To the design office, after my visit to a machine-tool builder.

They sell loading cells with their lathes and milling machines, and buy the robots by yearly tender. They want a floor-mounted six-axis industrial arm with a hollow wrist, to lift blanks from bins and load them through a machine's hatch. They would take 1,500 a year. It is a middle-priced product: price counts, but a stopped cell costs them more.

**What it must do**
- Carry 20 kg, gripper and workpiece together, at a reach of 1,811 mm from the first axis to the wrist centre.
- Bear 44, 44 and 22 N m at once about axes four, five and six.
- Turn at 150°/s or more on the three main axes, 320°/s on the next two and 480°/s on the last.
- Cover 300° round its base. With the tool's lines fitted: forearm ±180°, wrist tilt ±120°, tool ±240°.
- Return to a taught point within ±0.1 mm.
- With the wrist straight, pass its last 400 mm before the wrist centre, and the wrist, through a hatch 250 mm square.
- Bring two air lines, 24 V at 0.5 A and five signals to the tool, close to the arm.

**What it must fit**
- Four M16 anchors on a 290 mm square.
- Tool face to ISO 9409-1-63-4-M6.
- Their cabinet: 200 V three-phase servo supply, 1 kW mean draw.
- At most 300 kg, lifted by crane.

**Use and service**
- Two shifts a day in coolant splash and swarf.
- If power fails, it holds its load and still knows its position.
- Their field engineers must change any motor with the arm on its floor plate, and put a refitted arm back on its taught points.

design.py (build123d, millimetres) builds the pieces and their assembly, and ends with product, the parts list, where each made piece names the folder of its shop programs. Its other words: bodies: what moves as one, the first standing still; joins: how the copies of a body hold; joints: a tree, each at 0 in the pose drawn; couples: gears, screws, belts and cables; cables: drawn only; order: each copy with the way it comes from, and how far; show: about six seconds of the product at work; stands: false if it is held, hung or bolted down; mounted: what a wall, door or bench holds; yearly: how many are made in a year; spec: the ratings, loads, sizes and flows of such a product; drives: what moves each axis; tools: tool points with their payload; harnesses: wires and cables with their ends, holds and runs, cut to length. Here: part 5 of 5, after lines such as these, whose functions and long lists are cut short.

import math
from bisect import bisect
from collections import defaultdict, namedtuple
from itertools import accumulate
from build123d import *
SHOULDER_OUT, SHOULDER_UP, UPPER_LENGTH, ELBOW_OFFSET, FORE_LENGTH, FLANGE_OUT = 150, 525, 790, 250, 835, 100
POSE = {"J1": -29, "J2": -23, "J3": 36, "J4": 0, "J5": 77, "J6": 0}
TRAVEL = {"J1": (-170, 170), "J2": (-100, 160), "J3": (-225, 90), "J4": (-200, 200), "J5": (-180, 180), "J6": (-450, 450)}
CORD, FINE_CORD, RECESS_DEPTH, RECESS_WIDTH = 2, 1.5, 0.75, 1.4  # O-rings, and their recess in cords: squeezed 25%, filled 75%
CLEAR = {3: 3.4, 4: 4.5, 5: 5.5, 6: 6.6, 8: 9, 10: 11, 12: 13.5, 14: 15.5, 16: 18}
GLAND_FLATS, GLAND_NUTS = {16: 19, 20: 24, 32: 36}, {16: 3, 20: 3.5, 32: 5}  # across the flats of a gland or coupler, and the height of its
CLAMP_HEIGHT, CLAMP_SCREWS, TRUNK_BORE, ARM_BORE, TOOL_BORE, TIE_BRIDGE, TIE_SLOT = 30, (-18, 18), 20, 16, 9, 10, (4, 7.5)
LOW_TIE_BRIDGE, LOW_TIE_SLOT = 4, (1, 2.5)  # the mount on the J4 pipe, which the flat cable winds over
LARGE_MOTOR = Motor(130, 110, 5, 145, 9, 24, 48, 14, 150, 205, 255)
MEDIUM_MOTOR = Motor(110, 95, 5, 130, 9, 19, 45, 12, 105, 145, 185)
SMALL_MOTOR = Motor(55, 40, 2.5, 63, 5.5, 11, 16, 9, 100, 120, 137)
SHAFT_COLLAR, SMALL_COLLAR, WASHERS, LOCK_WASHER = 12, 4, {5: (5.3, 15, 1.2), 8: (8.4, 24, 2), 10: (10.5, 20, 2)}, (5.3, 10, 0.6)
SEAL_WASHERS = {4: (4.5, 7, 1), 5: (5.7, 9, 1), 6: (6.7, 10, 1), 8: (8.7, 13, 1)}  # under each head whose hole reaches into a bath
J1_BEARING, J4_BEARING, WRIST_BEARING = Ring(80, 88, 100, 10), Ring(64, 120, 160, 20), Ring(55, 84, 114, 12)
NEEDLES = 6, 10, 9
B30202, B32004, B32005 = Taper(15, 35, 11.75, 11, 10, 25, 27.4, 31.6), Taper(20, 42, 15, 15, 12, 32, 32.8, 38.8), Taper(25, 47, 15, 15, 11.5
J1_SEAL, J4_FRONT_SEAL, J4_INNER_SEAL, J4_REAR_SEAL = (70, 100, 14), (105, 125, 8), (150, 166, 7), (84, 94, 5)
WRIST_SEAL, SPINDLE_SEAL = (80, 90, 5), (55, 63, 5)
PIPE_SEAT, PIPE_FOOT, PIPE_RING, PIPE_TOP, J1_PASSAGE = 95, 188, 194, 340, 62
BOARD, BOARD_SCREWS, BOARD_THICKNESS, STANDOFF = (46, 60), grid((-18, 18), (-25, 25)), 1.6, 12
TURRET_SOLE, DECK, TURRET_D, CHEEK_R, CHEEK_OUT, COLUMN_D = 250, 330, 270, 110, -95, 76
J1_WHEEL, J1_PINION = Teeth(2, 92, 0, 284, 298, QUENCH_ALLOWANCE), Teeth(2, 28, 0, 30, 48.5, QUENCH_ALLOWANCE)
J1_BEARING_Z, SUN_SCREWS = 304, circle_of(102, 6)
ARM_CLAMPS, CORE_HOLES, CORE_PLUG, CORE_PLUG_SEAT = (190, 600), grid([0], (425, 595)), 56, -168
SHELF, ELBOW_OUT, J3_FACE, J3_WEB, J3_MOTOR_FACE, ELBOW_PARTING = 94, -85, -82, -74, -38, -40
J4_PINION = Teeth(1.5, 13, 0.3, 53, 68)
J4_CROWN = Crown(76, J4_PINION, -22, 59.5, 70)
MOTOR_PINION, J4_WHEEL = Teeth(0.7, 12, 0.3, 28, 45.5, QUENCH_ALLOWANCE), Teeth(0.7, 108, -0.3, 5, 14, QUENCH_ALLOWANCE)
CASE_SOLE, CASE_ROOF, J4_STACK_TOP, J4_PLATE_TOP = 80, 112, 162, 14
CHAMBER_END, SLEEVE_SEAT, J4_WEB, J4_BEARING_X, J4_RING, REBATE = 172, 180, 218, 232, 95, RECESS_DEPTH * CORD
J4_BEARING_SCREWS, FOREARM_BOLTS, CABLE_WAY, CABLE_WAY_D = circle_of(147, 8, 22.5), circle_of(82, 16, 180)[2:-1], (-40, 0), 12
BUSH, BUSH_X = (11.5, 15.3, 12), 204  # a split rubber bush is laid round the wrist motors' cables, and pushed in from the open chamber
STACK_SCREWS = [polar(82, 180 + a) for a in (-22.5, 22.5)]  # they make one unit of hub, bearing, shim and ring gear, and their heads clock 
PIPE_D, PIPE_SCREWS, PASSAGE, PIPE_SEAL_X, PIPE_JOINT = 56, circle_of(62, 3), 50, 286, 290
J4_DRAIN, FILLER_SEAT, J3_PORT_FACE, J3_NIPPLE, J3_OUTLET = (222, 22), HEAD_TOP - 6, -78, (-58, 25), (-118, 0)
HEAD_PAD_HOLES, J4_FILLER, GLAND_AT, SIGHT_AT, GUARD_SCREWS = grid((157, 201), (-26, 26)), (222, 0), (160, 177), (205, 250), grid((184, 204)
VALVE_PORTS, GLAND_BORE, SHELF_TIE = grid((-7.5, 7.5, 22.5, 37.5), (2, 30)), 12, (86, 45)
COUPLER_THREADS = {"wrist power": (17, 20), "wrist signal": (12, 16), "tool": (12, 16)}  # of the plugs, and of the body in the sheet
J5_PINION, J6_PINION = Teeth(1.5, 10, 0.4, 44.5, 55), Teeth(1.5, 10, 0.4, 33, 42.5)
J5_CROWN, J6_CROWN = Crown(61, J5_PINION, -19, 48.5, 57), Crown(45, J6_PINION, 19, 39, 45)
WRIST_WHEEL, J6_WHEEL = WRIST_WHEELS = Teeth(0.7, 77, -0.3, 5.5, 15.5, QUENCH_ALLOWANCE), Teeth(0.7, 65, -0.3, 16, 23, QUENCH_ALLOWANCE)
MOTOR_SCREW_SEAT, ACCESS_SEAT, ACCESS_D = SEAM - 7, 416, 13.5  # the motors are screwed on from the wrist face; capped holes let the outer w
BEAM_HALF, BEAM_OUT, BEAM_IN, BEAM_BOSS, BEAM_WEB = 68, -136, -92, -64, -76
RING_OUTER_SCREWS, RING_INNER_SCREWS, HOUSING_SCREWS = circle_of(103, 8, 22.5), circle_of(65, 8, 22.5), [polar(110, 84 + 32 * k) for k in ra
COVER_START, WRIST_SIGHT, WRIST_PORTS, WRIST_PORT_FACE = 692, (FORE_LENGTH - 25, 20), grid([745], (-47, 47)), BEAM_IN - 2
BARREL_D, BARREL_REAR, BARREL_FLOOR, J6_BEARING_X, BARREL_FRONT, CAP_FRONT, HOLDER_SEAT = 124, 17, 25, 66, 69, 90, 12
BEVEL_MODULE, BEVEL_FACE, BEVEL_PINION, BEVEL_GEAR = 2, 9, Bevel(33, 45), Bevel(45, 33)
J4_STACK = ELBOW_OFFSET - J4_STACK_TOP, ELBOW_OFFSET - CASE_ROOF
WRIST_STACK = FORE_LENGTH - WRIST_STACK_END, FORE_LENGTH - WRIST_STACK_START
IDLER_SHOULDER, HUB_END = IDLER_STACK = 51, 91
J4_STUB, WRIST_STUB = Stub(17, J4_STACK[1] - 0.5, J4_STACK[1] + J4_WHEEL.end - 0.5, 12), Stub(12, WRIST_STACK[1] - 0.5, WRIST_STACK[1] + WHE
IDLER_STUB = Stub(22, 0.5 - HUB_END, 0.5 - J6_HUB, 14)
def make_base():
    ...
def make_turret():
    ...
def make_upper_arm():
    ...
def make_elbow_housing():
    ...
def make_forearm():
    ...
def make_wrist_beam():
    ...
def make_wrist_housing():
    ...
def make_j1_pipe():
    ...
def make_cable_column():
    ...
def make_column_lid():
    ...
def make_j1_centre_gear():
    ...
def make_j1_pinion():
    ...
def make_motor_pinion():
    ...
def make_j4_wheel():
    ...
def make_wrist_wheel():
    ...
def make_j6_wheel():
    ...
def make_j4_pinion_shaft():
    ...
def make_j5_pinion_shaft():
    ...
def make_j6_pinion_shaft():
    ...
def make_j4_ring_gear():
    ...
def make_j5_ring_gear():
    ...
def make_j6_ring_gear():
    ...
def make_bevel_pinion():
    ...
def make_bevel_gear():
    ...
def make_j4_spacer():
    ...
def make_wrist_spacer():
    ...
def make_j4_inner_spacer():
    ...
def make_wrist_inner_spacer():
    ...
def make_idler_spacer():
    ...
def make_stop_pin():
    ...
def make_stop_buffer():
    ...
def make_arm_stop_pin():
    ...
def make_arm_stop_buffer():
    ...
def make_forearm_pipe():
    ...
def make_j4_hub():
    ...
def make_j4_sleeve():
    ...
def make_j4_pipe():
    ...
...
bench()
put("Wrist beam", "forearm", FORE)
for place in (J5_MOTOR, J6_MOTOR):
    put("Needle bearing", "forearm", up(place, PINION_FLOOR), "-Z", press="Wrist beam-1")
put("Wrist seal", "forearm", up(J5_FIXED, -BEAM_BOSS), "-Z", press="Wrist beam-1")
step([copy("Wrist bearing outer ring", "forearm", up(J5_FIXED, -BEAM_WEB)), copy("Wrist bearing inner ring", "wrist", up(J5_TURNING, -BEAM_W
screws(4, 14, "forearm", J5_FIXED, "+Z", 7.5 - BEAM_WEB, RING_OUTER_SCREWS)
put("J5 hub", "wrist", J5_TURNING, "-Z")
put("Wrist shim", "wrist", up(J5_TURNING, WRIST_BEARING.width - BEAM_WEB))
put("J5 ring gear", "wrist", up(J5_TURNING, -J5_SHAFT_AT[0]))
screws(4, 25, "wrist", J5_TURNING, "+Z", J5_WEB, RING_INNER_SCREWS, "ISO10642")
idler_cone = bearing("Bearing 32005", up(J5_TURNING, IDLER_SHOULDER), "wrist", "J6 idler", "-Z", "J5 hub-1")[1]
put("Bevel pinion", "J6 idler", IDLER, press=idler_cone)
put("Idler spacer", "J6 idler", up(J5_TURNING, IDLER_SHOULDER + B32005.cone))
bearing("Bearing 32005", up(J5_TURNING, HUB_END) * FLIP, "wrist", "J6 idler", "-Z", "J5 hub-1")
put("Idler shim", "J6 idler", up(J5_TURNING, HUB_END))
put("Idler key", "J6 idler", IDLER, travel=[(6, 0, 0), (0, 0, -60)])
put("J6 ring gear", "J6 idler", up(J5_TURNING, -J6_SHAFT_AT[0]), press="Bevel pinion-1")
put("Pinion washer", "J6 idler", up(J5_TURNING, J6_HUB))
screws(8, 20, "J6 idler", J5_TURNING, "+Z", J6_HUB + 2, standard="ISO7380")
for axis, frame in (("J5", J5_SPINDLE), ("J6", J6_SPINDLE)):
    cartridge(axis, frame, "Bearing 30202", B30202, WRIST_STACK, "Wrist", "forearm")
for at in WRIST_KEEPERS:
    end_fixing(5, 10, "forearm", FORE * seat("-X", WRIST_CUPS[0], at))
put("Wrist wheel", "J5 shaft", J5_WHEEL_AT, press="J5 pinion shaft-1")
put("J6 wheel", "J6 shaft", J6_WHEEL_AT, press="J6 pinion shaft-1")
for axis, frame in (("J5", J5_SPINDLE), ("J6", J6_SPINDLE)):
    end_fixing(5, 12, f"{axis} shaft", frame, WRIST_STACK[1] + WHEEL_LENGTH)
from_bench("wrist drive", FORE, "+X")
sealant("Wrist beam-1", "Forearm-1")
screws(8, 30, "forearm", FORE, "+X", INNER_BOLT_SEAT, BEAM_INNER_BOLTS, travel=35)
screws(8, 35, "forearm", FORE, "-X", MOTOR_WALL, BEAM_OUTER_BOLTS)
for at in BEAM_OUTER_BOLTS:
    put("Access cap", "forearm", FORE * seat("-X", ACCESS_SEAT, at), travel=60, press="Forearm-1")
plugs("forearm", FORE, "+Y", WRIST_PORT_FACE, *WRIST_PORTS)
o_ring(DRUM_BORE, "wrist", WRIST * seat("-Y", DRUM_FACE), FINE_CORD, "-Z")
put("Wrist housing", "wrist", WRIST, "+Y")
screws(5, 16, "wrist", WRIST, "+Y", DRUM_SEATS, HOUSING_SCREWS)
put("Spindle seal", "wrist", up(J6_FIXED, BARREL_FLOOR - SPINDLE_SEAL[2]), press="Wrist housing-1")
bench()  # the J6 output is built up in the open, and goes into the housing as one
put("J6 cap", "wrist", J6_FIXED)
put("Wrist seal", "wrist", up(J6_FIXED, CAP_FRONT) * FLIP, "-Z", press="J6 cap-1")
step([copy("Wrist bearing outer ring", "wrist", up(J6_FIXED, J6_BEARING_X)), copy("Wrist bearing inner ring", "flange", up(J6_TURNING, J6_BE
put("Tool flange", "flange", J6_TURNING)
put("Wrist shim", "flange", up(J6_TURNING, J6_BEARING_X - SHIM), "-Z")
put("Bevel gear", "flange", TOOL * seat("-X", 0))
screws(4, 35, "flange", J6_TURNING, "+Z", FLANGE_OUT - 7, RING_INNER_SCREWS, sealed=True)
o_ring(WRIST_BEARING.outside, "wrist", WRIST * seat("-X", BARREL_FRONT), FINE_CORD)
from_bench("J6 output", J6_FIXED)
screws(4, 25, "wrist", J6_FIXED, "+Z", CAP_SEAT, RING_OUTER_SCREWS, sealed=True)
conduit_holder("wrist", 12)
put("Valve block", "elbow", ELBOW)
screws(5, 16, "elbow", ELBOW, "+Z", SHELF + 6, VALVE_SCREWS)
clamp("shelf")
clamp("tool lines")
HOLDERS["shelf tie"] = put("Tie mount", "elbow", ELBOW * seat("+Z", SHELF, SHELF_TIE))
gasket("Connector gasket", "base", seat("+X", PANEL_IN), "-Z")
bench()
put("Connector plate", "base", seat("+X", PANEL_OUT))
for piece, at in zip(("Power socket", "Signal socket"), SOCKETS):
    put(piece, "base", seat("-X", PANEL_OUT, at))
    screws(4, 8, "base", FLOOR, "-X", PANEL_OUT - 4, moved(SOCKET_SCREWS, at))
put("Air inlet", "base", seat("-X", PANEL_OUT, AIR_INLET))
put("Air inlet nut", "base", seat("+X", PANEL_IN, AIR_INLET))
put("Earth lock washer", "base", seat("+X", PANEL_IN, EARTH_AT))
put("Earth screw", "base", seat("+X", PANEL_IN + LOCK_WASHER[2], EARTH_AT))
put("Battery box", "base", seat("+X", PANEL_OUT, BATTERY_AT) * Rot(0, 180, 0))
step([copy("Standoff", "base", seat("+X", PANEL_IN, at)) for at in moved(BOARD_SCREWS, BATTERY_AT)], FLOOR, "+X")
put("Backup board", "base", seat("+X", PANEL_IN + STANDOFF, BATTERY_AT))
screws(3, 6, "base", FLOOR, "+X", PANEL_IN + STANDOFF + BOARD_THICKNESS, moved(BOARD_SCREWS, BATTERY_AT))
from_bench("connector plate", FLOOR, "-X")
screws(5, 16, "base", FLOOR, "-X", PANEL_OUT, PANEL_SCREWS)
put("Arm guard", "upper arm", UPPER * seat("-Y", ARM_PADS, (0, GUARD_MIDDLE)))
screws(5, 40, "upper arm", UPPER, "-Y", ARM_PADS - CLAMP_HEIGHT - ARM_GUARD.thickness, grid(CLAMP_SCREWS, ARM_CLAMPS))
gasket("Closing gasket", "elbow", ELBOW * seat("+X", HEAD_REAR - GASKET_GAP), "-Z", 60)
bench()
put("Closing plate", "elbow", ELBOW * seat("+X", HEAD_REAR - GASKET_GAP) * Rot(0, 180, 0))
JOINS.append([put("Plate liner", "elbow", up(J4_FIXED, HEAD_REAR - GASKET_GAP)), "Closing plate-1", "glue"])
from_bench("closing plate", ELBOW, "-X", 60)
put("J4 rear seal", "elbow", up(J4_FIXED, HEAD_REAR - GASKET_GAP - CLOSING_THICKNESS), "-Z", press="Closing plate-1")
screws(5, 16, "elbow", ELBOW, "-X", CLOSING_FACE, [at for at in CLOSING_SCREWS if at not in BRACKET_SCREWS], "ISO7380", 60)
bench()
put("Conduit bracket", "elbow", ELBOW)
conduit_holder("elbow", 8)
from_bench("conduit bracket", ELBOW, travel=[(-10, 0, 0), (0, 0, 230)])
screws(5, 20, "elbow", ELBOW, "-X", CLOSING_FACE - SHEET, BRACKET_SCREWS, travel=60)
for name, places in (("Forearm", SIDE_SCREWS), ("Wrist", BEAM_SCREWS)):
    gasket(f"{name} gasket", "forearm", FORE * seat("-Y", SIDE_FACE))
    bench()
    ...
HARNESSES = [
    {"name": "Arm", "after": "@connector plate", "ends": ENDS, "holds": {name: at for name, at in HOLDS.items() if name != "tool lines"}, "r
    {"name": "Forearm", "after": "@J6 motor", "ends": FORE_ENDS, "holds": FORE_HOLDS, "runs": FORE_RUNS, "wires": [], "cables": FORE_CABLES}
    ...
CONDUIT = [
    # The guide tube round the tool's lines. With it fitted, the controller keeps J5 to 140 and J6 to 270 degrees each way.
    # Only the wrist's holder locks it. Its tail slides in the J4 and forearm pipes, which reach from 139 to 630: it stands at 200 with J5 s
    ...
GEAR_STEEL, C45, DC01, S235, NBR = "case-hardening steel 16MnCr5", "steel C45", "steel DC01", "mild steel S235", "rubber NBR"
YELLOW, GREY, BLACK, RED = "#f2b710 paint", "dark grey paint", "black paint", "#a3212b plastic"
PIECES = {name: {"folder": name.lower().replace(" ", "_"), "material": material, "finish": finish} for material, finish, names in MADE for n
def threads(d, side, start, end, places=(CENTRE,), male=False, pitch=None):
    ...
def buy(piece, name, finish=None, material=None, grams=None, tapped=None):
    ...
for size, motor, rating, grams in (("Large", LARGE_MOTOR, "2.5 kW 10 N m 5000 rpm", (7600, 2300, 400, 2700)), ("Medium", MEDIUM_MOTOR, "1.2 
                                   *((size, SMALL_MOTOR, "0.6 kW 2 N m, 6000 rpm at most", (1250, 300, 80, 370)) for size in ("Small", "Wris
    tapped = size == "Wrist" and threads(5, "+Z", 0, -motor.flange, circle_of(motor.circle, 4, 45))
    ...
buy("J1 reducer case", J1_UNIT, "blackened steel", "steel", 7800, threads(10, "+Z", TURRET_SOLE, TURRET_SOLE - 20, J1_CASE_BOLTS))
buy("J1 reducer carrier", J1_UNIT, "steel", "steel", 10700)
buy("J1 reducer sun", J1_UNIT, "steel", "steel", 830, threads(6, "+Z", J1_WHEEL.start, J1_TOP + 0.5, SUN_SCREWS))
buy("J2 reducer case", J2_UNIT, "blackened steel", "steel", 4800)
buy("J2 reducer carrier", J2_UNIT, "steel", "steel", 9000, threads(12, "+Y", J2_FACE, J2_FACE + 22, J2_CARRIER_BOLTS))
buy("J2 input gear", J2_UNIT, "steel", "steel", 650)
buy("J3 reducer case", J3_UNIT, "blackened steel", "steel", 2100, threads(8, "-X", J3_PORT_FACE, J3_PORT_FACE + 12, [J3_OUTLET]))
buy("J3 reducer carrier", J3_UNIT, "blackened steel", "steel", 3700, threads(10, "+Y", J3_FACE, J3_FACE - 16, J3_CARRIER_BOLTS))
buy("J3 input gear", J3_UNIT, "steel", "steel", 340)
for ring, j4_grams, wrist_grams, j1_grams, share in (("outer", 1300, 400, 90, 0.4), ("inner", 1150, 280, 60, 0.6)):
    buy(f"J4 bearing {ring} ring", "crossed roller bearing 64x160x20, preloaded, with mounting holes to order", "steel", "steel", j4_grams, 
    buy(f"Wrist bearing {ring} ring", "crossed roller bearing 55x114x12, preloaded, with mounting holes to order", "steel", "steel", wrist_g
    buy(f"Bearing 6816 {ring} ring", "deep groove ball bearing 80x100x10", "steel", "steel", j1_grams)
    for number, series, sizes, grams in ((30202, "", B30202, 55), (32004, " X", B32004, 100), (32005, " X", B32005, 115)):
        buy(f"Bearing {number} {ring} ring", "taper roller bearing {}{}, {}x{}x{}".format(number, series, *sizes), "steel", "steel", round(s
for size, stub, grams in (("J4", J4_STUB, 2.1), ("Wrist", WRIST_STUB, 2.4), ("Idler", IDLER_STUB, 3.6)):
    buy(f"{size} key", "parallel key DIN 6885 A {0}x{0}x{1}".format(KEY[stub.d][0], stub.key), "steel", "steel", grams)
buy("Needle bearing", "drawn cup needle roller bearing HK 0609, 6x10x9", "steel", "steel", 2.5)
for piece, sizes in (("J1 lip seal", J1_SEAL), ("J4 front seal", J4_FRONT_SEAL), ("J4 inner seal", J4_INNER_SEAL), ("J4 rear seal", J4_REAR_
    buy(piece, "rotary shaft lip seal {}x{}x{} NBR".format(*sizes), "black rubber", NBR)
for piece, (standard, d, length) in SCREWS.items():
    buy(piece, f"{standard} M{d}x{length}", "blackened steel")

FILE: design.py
for piece, (bore, cord) in O_RINGS.items():
    buy(piece, f"ORING {bore}x{cord}", material=NBR)
for d, sizes in SEAL_WASHERS.items():
    buy(f"Seal washer M{d}", "bonded sealing washer {}x{}x{}, steel with an NBR lip".format(*sizes), "zinc steel", "steel", d / 20)
for bore in (TRUNK_BORE, ARM_BORE, TOOL_BORE):
    buy(f"Cable clamp {bore}", f"two-piece cable clamp block {bore} with liner", "black plastic", "PA6", 25)
buy("Pipe O-ring", "ORING 90x3", material=NBR)
buy("J4 pipe O-ring", "ORING 53.5x1.5", material=NBR)
for piece, bore in (("J1 pipe grommet", J1_PASSAGE), ("J4 pipe grommet", PASSAGE)):
    buy(piece, f"open rubber grommet for a pipe of {bore} bore", "black rubber", NBR, 7)
buy("Washer M10", "ISO7089 M10")
buy("Lock nut M5", "ISO7040 M5")
buy("Sight glass nut", "ISO4035 M16x1.5")
buy("Cable bush", "split rubber cable bush {}x{}x{}".format(*BUSH), "black rubber", NBR, 1)
buy("Dowel", "ISO2338 5x10")
buy("Air inlet nut", "ISO4035 M12x1")
buy("Spring washer M14", "conical washer for M14 cap screws, 14.5x21.5x2", "blackened steel", "steel", 3)
buy("Earth screw", "ISO7380 M5x6", "brass")
buy("Earth lock washer", "serrated lock washer DIN 6798 A, 5.3", "zinc steel", "steel", 0.3)
buy("Pinion washer", "shaft end washer 8.4x34x2", "steel", "steel", 13)
buy("Wide washer M5", "wide washer DIN 9021, 5.3x15x1.2", "steel", "steel", 1.5)
buy("Wide washer M8", "wide washer DIN 9021, 8.4x24x2", "steel", "steel", 6)
buy("Core plug", "push-in rubber cap 56", "#f2b710 plastic", "rubber EPDM", 6)
buy("Access cap", "push-in rubber cap 13.5", "#f2b710 plastic", "rubber EPDM", 0.8)
buy("Tie mount", "screw-in cable tie mount M5", "black plastic", "PA6", 2, threads(5, "+Z", 0, -7, male=True))
buy("Low tie mount", f"low-profile screw-in cable tie mount M5, {LOW_TIE_BRIDGE} high", "black plastic", "PA6", 0.7, threads(5, "+Z", 0, -7, male=True))
buy("Power socket", "heavy-duty modular bulkhead connector, size 16 B, two levers, leading PE contact, 9 crimp contacts 40 A and 24 of 10 A, 250 V", "aluminium", "aluminium", 280)
buy("Signal socket", "heavy-duty bulkhead connector, size 16 B, two levers, 72 crimp contacts 250 V 10 A", "aluminium", "aluminium", 220)
for (name, (_, thread)), kind, grams in zip(COUPLER_THREADS.items(), ("M17, 12 contacts, leading PE bonded to the shell, 250 V 7 A", "M12, 17 contacts, screened", "M12, 12 contacts 1.5 A, screened"), (55, 30, 30)):
    buy(f"{name.capitalize()} coupler", f"bulkhead feed-through connector {kind}", "nickel steel", "brass", grams, threads(thread, "+Z", 0, -8, male=True))

for thread, grams in ((16, 3), (20, 5), (32, 13)):
    buy(f"Gland nut M{thread}", f"earthing lock nut M{thread}x1.5, {GLAND_FLATS[thread]} across flats, with teeth that cut through paint", "nickel steel", "brass", grams, threads(thread, "+Z", 0, GLAND_NUTS[thread]))
buy("Earth bar", "earth bar with eight screw terminals for 6 mm2", "brass", "brass", 80)
buy("Conduit holder", "split flanged swivel holder for corrugated conduit NW 36, open through", "grey plastic", "PA6", 28)
buy("Battery box", "battery box 6 V with four D cells, screwed lid, brass inserts and flying leads", "black plastic", "ABS", 680, threads(3, "+Z", 0, 8, BOARD_SCREWS))
buy("Standoff", "hexagon spacer M3, male-female, 12 long, long stud", "brass", "brass", 3, threads(3, "+Z", 0, -11, male=True) + threads(3, "+Z", STANDOFF, STANDOFF - 7))
buy("Air inlet", "push-in bulkhead union for 6 mm hose", "brass", "brass", 25, threads(12, "+Z", 0, -16, male=True, pitch=1))
buy("Cable gland", "low cable gland M20x1.5", "black plastic", "PA6", 8, threads(20, "+Z", 0, -9, male=True))
buy("Column gland", "cable gland M32x1.5 with a long thread and a soft insert for a bundle", "nickel steel", "brass", 95, threads(32, "+Z", 0, -15, male=True))
buy("Sight glass", "oil sight glass M16x1.5 with its sealing ring", "brass", "brass", 20, threads(16, "+Z", 0, -12, male=True))
buy("Grease nipple", "cone grease nipple M8x1.25", "zinc steel", "steel", 7, threads(8, "+Z", 0, -7, male=True))
buy("Valve block", "valve manifold with a check valve in its supply port, a two-coil 5/2 valve that stays as last switched between two 3/2 solenoid valves, coils 24 V 1 W, hand buttons, exhaust silencers and plugs in its two spare outlets", GREY, "aluminium", 750)


# ================================================================ Joints and gearing
def hinge(name, on, moves, frame, axis=(0, 0, 1), at=(0, 0, 0)):
    travel = {"range": [end - POSE[name] for end in TRAVEL[name]]} if name in TRAVEL else {}
    return {"name": name, "type": "hinge", "on": on, "moves": moves, "at": spot(frame, *at), "axis": way(frame, *axis), **travel}


def couple(follows, drive, ratio, *between, **more):
    return {"follows": follows, "drive": drive, "ratio": ratio, "between": between, **more}


def copies(piece, shape):
    return [place * shape for place in PLACES[piece]]


if __name__ == "__main__":
    assembly = Compound(children=[
        *copies("Base", make_base()),  # Base
        *copies("Turret", make_turret()),  # Turret
        *copies("Upper arm", make_upper_arm()),  # Upper arm
        *copies("Elbow housing", make_elbow_housing()),  # Elbow housing
        *copies("Forearm", make_forearm()),  # Forearm
        *copies("Wrist beam", make_wrist_beam()),  # Wrist beam
        *copies("Wrist housing", make_wrist_housing()),  # Wrist housing
        *copies("J1 pipe", make_j1_pipe()),  # J1 pipe
        *copies("J1 centre gear", make_j1_centre_gear()),  # J1 centre gear
        *copies("J1 pinion", make_j1_pinion()),  # J1 pinion
        *copies("Motor pinion", make_motor_pinion()),  # Motor pinion
        *copies("J4 wheel", make_j4_wheel()),  # J4 wheel
        *copies("Wrist wheel", make_wrist_wheel()),  # Wrist wheel
        *copies("J6 wheel", make_j6_wheel()),  # J6 wheel
        *copies("J4 pinion shaft", make_j4_pinion_shaft()),  # J4 pinion shaft
        *copies("J5 pinion shaft", make_j5_pinion_shaft()),  # J5 pinion shaft
        *copies("J6 pinion shaft", make_j6_pinion_shaft()),  # J6 pinion shaft
        *copies("J4 ring gear", make_j4_ring_gear()),  # J4 ring gear
        *copies("J5 ring gear", make_j5_ring_gear()),  # J5 ring gear
        *copies("J6 ring gear", make_j6_ring_gear()),  # J6 ring gear
        *copies("Bevel pinion", make_bevel_pinion()),  # Bevel pinion
        *copies("Bevel gear", make_bevel_gear()),  # Bevel gear
        *copies("J4 spacer", make_j4_spacer()),  # J4 spacer
        *copies("Wrist spacer", make_wrist_spacer()),  # Wrist spacer
        *copies("J4 hub", make_j4_hub()),  # J4 hub
        *copies("J4 sleeve", make_j4_sleeve()),  # J4 sleeve
        *copies("J4 inner spacer", make_j4_inner_spacer()),  # J4 inner spacer
        *copies("Wrist inner spacer", make_wrist_inner_spacer()),  # Wrist inner spacer
        *copies("Idler spacer", make_idler_spacer()),  # Idler spacer
        *copies("Stop pin", make_stop_pin()),  # Stop pin
        *copies("Stop buffer", make_stop_buffer()),  # Stop buffer
        *copies("Arm stop pin", make_arm_stop_pin()),  # Arm stop pin
        *copies("Arm stop buffer", make_arm_stop_buffer()),  # Arm stop buffer
        *copies("Forearm pipe", make_forearm_pipe()),  # Forearm pipe
        *copies("J4 shim", make_j4_shim()),  # J4 shim
        *copies("Wrist shim", make_wrist_shim()),  # Wrist shim
        *copies("Idler shim", make_idler_shim()),  # Idler shim
        *copies("J4 pipe", make_j4_pipe()),  # J4 pipe
        *copies("J5 hub", make_j5_hub()),  # J5 hub
        *copies("J6 cap", make_j6_cap()),  # J6 cap
        *copies("Tool flange", make_tool_flange()),  # Tool flange
        *copies("J4 motor plate", make_j4_motor_plate()),  # J4 motor plate
        *copies("Connector plate", make_connector_plate()),  # Connector plate
        *copies("Closing plate", make_closing_plate()),  # Closing plate
        *copies("Forearm cover", make_forearm_cover()),  # Forearm cover
        *copies("Wrist cover", make_wrist_cover()),  # Wrist cover
        *copies("Closing gasket", make_closing_gasket()),  # Closing gasket
        *copies("Sleeve liner", make_sleeve_liner()),  # Sleeve liner
        *copies("Plate liner", make_plate_liner()),  # Plate liner
        *copies("Forearm gasket", make_forearm_gasket()),  # Forearm gasket
        *copies("Wrist gasket", make_wrist_gasket()),  # Wrist gasket
        *copies("J4 plate gasket", make_j4_plate_gasket()),  # J4 plate gasket
        *copies("Connector gasket", make_connector_gasket()),  # Connector gasket
        *copies("Outrigger", make_outrigger()),  # Outrigger
        *copies("Base bracket", make_base_bracket()),  # Base bracket
        *copies("Turret bracket", make_turret_bracket()),  # Turret bracket
        *copies("Cable mast", make_cable_mast()),  # Cable mast
        *copies("Cable column", make_cable_column()),  # Cable column
        *copies("Column lid", make_column_lid()),  # Column lid
        *copies("Conduit bracket", make_conduit_bracket()),  # Conduit bracket
        *copies("Arm guard", make_arm_guard()),  # Arm guard
        *copies("Elbow guard", make_elbow_guard()),  # Elbow guard
        *copies("Backup board", make_backup_board()),  # Backup board
        *copies("Large motor stator", make_stator(LARGE_MOTOR)),  # Large motor stator
        *copies("Large motor brake", make_brake(LARGE_MOTOR)),  # Large motor brake
        *copies("Large motor encoder", make_encoder(LARGE_MOTOR)),  # Large motor encoder
        *copies("Large motor rotor", make_rotor(LARGE_MOTOR)),  # Large motor rotor
        *copies("Medium motor stator", make_stator(MEDIUM_MOTOR)),  # Medium motor stator
        *copies("Medium motor brake", make_brake(MEDIUM_MOTOR)),  # Medium motor brake
        *copies("Medium motor encoder", make_encoder(MEDIUM_MOTOR)),  # Medium motor encoder
        *copies("Medium motor rotor", make_rotor(MEDIUM_MOTOR)),  # Medium motor rotor
        *copies("Small motor stator", make_stator(SMALL_MOTOR)),  # Small motor stator
        *copies("Small motor brake", make_brake(SMALL_MOTOR)),  # Small motor brake
        *copies("Small motor encoder", make_encoder(SMALL_MOTOR)),  # Small motor encoder
        *copies("Small motor rotor", make_rotor(SMALL_MOTOR)),  # Small motor rotor
        *copies("Wrist motor stator", make_stator(SMALL_MOTOR, tapped=5)),  # Wrist motor stator
        *copies("Wrist motor brake", make_brake(SMALL_MOTOR)),  # Wrist motor brake
        *copies("Wrist motor encoder", make_encoder(SMALL_MOTOR)),  # Wrist motor encoder
        *copies("Wrist motor rotor", make_rotor(SMALL_MOTOR)),  # Wrist motor rotor
        *copies("J1 reducer case", make_j1_case()),  # J1 reducer case
        *copies("J1 reducer carrier", make_j1_carrier()),  # J1 reducer carrier
        *copies("J2 reducer case", make_j2_case()),  # J2 reducer case
        *copies("J2 reducer carrier", make_j2_carrier()),  # J2 reducer carrier
        *copies("J3 reducer case", make_j3_case()),  # J3 reducer case
        *copies("J3 reducer carrier", make_j3_carrier()),  # J3 reducer carrier
        *copies("J1 reducer sun", make_j1_sun()),  # J1 reducer sun
        *copies("J2 input gear", make_input_gear(LARGE_MOTOR, 40, 108, 16)),  # J2 input gear
        *copies("J3 input gear", make_input_gear(MEDIUM_MOTOR, 34, 84, 16)),  # J3 input gear
        *copies("J4 bearing outer ring", make_outer_race(J4_BEARING, J4_BEARING_SCREWS, 6)),  # J4 bearing outer ring
        *copies("J4 bearing inner ring", make_inner_race(J4_BEARING, [(CLEAR[6], FOREARM_BOLTS), (5.2, STACK_SCREWS), (CABLE_WAY_D, [CABLE_WAY])])),  # J4 bearing inner ring
        *copies("Wrist bearing outer ring", make_outer_race(WRIST_BEARING, RING_OUTER_SCREWS, 4, 4.5)),  # Wrist bearing outer ring
        *copies("Wrist bearing inner ring", make_inner_race(WRIST_BEARING, [(CLEAR[4], RING_INNER_SCREWS)])),  # Wrist bearing inner ring
        *copies("Bearing 6816 outer ring", make_outer_race(J1_BEARING)),  # Bearing 6816 outer ring
        *copies("Bearing 6816 inner ring", make_inner_race(J1_BEARING)),  # Bearing 6816 inner ring
        *copies("Bearing 32004 outer ring", make_cup(B32004)),  # Bearing 32004 outer ring
        *copies("Bearing 32004 inner ring", make_cone(B32004)),  # Bearing 32004 inner ring
        *copies("Bearing 32005 outer ring", make_cup(B32005)),  # Bearing 32005 outer ring
        *copies("Bearing 32005 inner ring", make_cone(B32005)),  # Bearing 32005 inner ring
        *copies("Bearing 30202 outer ring", make_cup(B30202)),  # Bearing 30202 outer ring
        *copies("Bearing 30202 inner ring", make_cone(B30202)),  # Bearing 30202 inner ring
        *copies("J4 key", make_key(J4_STUB)),  # J4 key
        *copies("Wrist key", make_key(WRIST_STUB)),  # Wrist key
        *copies("Idler key", make_key(IDLER_STUB)),  # Idler key
        *copies("Needle bearing", make_ring(NEEDLES[0] + 0.02, *NEEDLES[1:])),  # Needle bearing
        *copies("J1 lip seal", make_lip_seal(*J1_SEAL)),  # J1 lip seal
        *copies("J4 front seal", make_lip_seal(*J4_FRONT_SEAL)),  # J4 front seal
        *copies("J4 inner seal", make_lip_seal(*J4_INNER_SEAL)),  # J4 inner seal
        *copies("J4 rear seal", make_lip_seal(*J4_REAR_SEAL)),  # J4 rear seal
        *copies("Wrist seal", make_lip_seal(*WRIST_SEAL)),  # Wrist seal
        *copies("Spindle seal", make_lip_seal(*SPINDLE_SEAL)),  # Spindle seal
        *copies("Pipe O-ring", make_o_ring(90, 3)),  # Pipe O-ring
        *copies("J4 pipe O-ring", make_o_ring(53.5, FINE_CORD)),  # J4 pipe O-ring
        *copies("Washer M10", make_ring(*WASHERS[10])),  # Washer M10
        *copies("Cable bush", make_ring(*BUSH)),  # Cable bush
        *copies("Seal washer M4", make_ring(*SEAL_WASHERS[4])),  # Seal washer M4
        *copies("Seal washer M5", make_ring(*SEAL_WASHERS[5])),  # Seal washer M5
        *copies("Seal washer M6", make_ring(*SEAL_WASHERS[6])),  # Seal washer M6
        *copies("Seal washer M8", make_ring(*SEAL_WASHERS[8])),  # Seal washer M8
        *copies("Spring washer M14", make_ring(14.5, 21.5, 2)),  # Spring washer M14
        *copies("Pinion washer", make_ring(8.4, 34, 2)),  # Pinion washer
        *copies("Wide washer M5", make_ring(*WASHERS[5])),  # Wide washer M5
        *copies("Wide washer M8", make_ring(*WASHERS[8])),  # Wide washer M8
        *copies("Earth screw", make_screw("ISO7380", 5, 6)),  # Earth screw
        *copies("Earth lock washer", make_ring(*LOCK_WASHER)),  # Earth lock washer
        *copies("Tie mount", make_tie_mount(TIE_BRIDGE, TIE_SLOT)),  # Tie mount
        *copies("Low tie mount", make_tie_mount(LOW_TIE_BRIDGE, LOW_TIE_SLOT)),  # Low tie mount
        *copies("J1 pipe grommet", make_grommet(J1_PASSAGE)),  # J1 pipe grommet
        *copies("J4 pipe grommet", make_grommet(PASSAGE)),  # J4 pipe grommet
        *copies("Core plug", make_cap(CORE_PLUG, 2)),  # Core plug
        *copies("Access cap", make_cap(ACCESS_D, 1.5)),  # Access cap
        *copies("Dowel", make_dowel()),  # Dowel
        *copies("Cable clamp 20", make_clamp(TRUNK_BORE)),  # Cable clamp 20
        *copies("Cable clamp 16", make_clamp(ARM_BORE)),  # Cable clamp 16
        *copies("Cable clamp 9", make_clamp(TOOL_BORE)),  # Cable clamp 9
        *copies("Power socket", make_socket()),  # Power socket
        *copies("Signal socket", make_socket()),  # Signal socket
        *copies("Wrist power coupler", make_coupler(*COUPLER_THREADS["wrist power"])),  # Wrist power coupler
        *copies("Wrist signal coupler", make_coupler(*COUPLER_THREADS["wrist signal"])),  # Wrist signal coupler
        *copies("Tool coupler", make_coupler(*COUPLER_THREADS["tool"])),  # Tool coupler
        *copies("Gland nut M16", make_nut(16, GLAND_FLATS[16], GLAND_NUTS[16])),  # Gland nut M16
        *copies("Gland nut M20", make_nut(20, GLAND_FLATS[20], GLAND_NUTS[20])),  # Gland nut M20
        *copies("Gland nut M32", make_nut(32, GLAND_FLATS[32], GLAND_NUTS[32])),  # Gland nut M32
        *copies("Earth bar", make_earth_bar()),  # Earth bar
        *copies("Conduit holder", make_conduit_holder()),  # Conduit holder
        *copies("Battery box", make_battery_box()),  # Battery box
        *copies("Standoff", make_standoff()),  # Standoff
        *copies("Air inlet", make_air_inlet()),  # Air inlet
        *copies("Air inlet nut", make_nut(12, 18, 6)),  # Air inlet nut
        *copies("Sight glass nut", make_nut(16, 24, 8)),  # Sight glass nut
        *copies("Lock nut M5", make_nut(5, 8, 4.7, 1.5)),  # Lock nut M5
        *copies("Cable gland", make_gland(20, 9, GLAND_BORE, 16)),  # Cable gland
        *copies("Column gland", make_gland(32, 15, TRUNK_BORE + 2, 25)),  # Column gland
        *copies("Sight glass", make_sight_glass()),  # Sight glass
        *copies("Grease nipple", make_nipple()),  # Grease nipple
        *copies("Valve block", make_valve_block()),  # Valve block
        *copies("O-ring 40x1.5", make_o_ring(40, 1.5)),  # O-ring 40x1.5
        *copies("O-ring 72x1.5", make_o_ring(72, 1.5)),  # O-ring 72x1.5
        *copies("O-ring 95x2", make_o_ring(95, 2)),  # O-ring 95x2
        *copies("O-ring 110x2", make_o_ring(110, 2)),  # O-ring 110x2
        *copies("O-ring 114x1.5", make_o_ring(114, 1.5)),  # O-ring 114x1.5
        *copies("O-ring 170x2", make_o_ring(170, 2)),  # O-ring 170x2
        *copies("O-ring 176x2", make_o_ring(176, 2)),  # O-ring 176x2
        *copies("O-ring 200x2", make_o_ring(200, 2)),  # O-ring 200x2
        *copies("Countersunk screw M4x25", make_screw("ISO10642", 4, 25)),  # Countersunk screw M4x25

        *copies("Cap screw M3x6", make_screw("ISO4762", 3, 6)),  # Cap screw M3x6
        *copies("Cap screw M3x40", make_screw("ISO4762", 3, 40)),  # Cap screw M3x40
        *copies("Cap screw M4x8", make_screw("ISO4762", 4, 8)),  # Cap screw M4x8
        *copies("Cap screw M4x12", make_screw("ISO4762", 4, 12)),  # Cap screw M4x12
        *copies("Cap screw M4x14", make_screw("ISO4762", 4, 14)),  # Cap screw M4x14
        *copies("Cap screw M4x25", make_screw("ISO4762", 4, 25)),  # Cap screw M4x25
        *copies("Cap screw M4x35", make_screw("ISO4762", 4, 35)),  # Cap screw M4x35
        *copies("Cap screw M5x12", make_screw("ISO4762", 5, 12)),  # Cap screw M5x12
        *copies("Cap screw M5x14", make_screw("ISO4762", 5, 14)),  # Cap screw M5x14
        *copies("Cap screw M5x16", make_screw("ISO4762", 5, 16)),  # Cap screw M5x16
        *copies("Cap screw M5x20", make_screw("ISO4762", 5, 20)),  # Cap screw M5x20
        *copies("Cap screw M5x35", make_screw("ISO4762", 5, 35)),  # Cap screw M5x35
        *copies("Cap screw M5x40", make_screw("ISO4762", 5, 40)),  # Cap screw M5x40
        *copies("Cap screw M5x45", make_screw("ISO4762", 5, 45)),  # Cap screw M5x45
        *copies("Cap screw M6x14", make_screw("ISO4762", 6, 14)),  # Cap screw M6x14
        *copies("Cap screw M6x16", make_screw("ISO4762", 6, 16)),  # Cap screw M6x16
        *copies("Cap screw M6x30", make_screw("ISO4762", 6, 30)),  # Cap screw M6x30
        *copies("Cap screw M6x110", make_screw("ISO4762", 6, 110)),  # Cap screw M6x110
        *copies("Cap screw M8x25", make_screw("ISO4762", 8, 25)),  # Cap screw M8x25
        *copies("Cap screw M8x30", make_screw("ISO4762", 8, 30)),  # Cap screw M8x30
        *copies("Cap screw M8x35", make_screw("ISO4762", 8, 35)),  # Cap screw M8x35
        *copies("Cap screw M10x20", make_screw("ISO4762", 10, 20)),  # Cap screw M10x20
        *copies("Cap screw M10x55", make_screw("ISO4762", 10, 55)),  # Cap screw M10x55
        *copies("Cap screw M12x40", make_screw("ISO4762", 12, 40)),  # Cap screw M12x40
        *copies("Cap screw M14x85", make_screw("ISO4762", 14, 85)),  # Cap screw M14x85
        *copies("Button screw M4x12", make_screw("ISO7380", 4, 12)),  # Button screw M4x12
        *copies("Button screw M5x10", make_screw("ISO7380", 5, 10)),  # Button screw M5x10
        *copies("Button screw M5x12", make_screw("ISO7380", 5, 12)),  # Button screw M5x12
        *copies("Button screw M5x16", make_screw("ISO7380", 5, 16)),  # Button screw M5x16
        *copies("Button screw M8x10", make_screw("ISO7380", 8, 10)),  # Button screw M8x10
        *copies("Button screw M8x20", make_screw("ISO7380", 8, 20)),  # Button screw M8x20
    ])

product = {
    "name": "Six-axis hollow-wrist industrial robot arm",
    "yearly": 1500,
    "pieces": PIECES,
    "bodies": BODIES,
    "joins": JOINS,
    "joints": [
        hinge("J1", "base", "turret", TURRET, at=(0, 0, TURRET_SOLE)),
        hinge("J2", "turret", "upper arm", UPPER, (0, 1, 0), (0, CHEEK_OUT, 0)),
        hinge("J3", "upper arm", "elbow", ELBOW, (0, 1, 0), (0, ELBOW_OUT - 20, 0)),
        hinge("J4", "elbow", "forearm", J4_FIXED, at=(0, 0, J4_BEARING_X + 10)),
        hinge("J5", "forearm", "wrist", WRIST, (0, 1, 0), (0, BEAM_WEB - 6, 0)),
        hinge("J6", "wrist", "flange", J6_FIXED, at=(0, 0, J6_BEARING_X + 6)),
        hinge("J1 centre", "turret", "J1 centre", TURRET, at=(0, 0, J1_BEARING_Z)),
        hinge("J1 rotor", "turret", "J1 rotor", J1_MOTOR, (0, 0, -1)),
        hinge("J2 rotor", "turret", "J2 rotor", J2_MOTOR, (0, 0, -1)),
        hinge("J3 rotor", "elbow", "J3 rotor", J3_MOTOR, (0, 0, -1)),
        hinge("J4 shaft", "elbow", "J4 shaft", J4_SPINDLE, at=(0, 0, J4_STACK[0])),
        hinge("J4 rotor", "elbow", "J4 rotor", J4_MOTOR, (0, 0, -1)),
        hinge("J5 shaft", "forearm", "J5 shaft", J5_SPINDLE, at=(0, 0, WRIST_STACK[0])),
        hinge("J5 rotor", "forearm", "J5 rotor", J5_MOTOR, (0, 0, -1)),
        hinge("J6 idler", "wrist", "J6 idler", J5_TURNING, at=(0, 0, IDLER_SHOULDER)),
        hinge("J6 shaft", "forearm", "J6 shaft", J6_SPINDLE, at=(0, 0, WRIST_STACK[0])),
        hinge("J6 rotor", "forearm", "J6 rotor", J6_MOTOR, (0, 0, -1))],
    # The ranges are the controller's. Buffered pins meet their lugs half a degree beyond J1's, 1.5 degrees beyond J2's and 1.3 beyond J3's.
    # Where J2 leans, the controller narrows J3 further, to keep the wrist off the turret and the floor.
    "couples": [
        couple("J1 centre", "J1", 36.75, "J1 reducer sun-1", "J1 reducer carrier-1", unit=True),
        couple("J1 rotor", "J1 centre", -J1_WHEEL.count / J1_PINION.count, "J1 pinion-1", "J1 centre gear-1"),
        couple("J2 rotor", "J2", 161, "J2 input gear-1", "J2 reducer carrier-1", unit=True),
        couple("J3 rotor", "J3", 160, "J3 input gear-1", "J3 reducer carrier-1", unit=True),
        couple("J4 shaft", "J4", -J4_CROWN.count / J4_PINION.count, "J4 pinion shaft-1", "J4 ring gear-1"),
        couple("J4 rotor", "J4 shaft", -J4_WHEEL.count / MOTOR_PINION.count, "Motor pinion-1", "J4 wheel-1"),
        couple("J5 shaft", "J5", -J5_CROWN.count / J5_PINION.count, "J5 pinion shaft-1", "J5 ring gear-1"),
        couple("J5 rotor", "J5 shaft", -WRIST_WHEEL.count / MOTOR_PINION.count, "Motor pinion-2", "Wrist wheel-1"),
        couple("J6 idler", "J6", -BEVEL_GEAR.count / BEVEL_PINION.count, "Bevel pinion-1", "Bevel gear-1"),
        # The wrist is a differential: this shaft turns with the idler and with J5, which the controller cancels. Only the idler's share is listed
        couple("J6 shaft", "J6 idler", J6_CROWN.count / J6_PINION.count, "J6 pinion shaft-1", "J6 ring gear-1"),
        couple("J6 rotor", "J6 shaft", -J6_WHEEL.count / MOTOR_PINION.count, "Motor pinion-3", "J6 wheel-1")],
    # Motor torque x ratio x 0.85, or what the reducer or the teeth bear where that is less. Flanks at rated torque: 950, 1,250 and 1,050 MPa at J4, J5 and J6, and 1,340 at the inner end of J6's teeth.
    # J5 also holds 33/45 of J6's torque: with both allowed moments and the wrist's own weight, 44 + 16 + 2 = 62 N m.
    # Ratios: 121, 161, 160, 52.6, 39.1, 33.2. With J5 and J6 both at full speed the J6 motor makes 4,500 rpm.
    "drives": [{"joint": axis, "by": [MOTORS[axis][0], MOTORS[axis][3]], "rated": rated, "peak": peak, "speed": speed, "brake": True, **({"with": "J5"} if axis == "J6" else {})}
               for axis, rated, peak, speed in (("J1", 1020, 2450, 195), ("J2", 1300, 3250, 175), ("J3", 550, 1370, 180), ("J4", 72, 140, 360), ("J5", 66, 110, 360), ("J6", 40, 70, 550))],
    "tools": [{"on": "Tool flange-1", "at": spot(TOOL, FLANGE_OUT, 0, 0), "payload_kg": 20}],
    "harnesses": HARNESSES,
    "cables": CONDUIT,
    "order": BENCHES[0],
    "show": [{"move": {"J1": 55, "J2": 45, "J3": -22, "J5": -23, "J6": 55}, "seconds": 1.4},
             {"move": {"J1": 55, "J2": 25, "J3": -25, "J5": 0, "J6": 55}, "seconds": 0.7},
             {"move": {"J1": 119, "J2": 40, "J3": -48, "J4": 90, "J5": -50, "J6": -220}, "seconds": 1.4},
             {"move": {"J1": -58, "J2": 30, "J3": -10, "J4": 0, "J5": -20, "J6": 240}, "seconds": 1.8},
             {"move": {"J1": 0, "J2": 0, "J3": 0, "J5": 0, "J6": 0}, "seconds": 1}],
    "stands": False,
    "mounted": ["Base-1"],
    "spec": {"grams": 267000, "volts": 200, "watts": 1000,  # the mean draw in a work cycle
             "mates": [["Base-1", "holes 290"], ["Tool flange-1", "PCD 63"]],
             "loads": [{"joint": axis, "newton_metres": moment} for axis, moment in (("J4", 44), ("J5", 44), ("J6", 22))],
             # Each oil bath, from under its filler plug to over its drain plug.
             "flows": [{"of": "oil", "bar": 1, "in": spot(frame, *filler), "out": spot(frame, *drain), "bore": 4} for frame, filler, drain in (
                 (ELBOW, (*J4_FILLER, FILLER_SEAT - 13), (*J4_DRAIN, CASE_SOLE - 2)), (FORE, *[(x, WRIST_PORT_FACE - 16, z) for x, z in WRIST_PORTS[::-1]]))]},
}
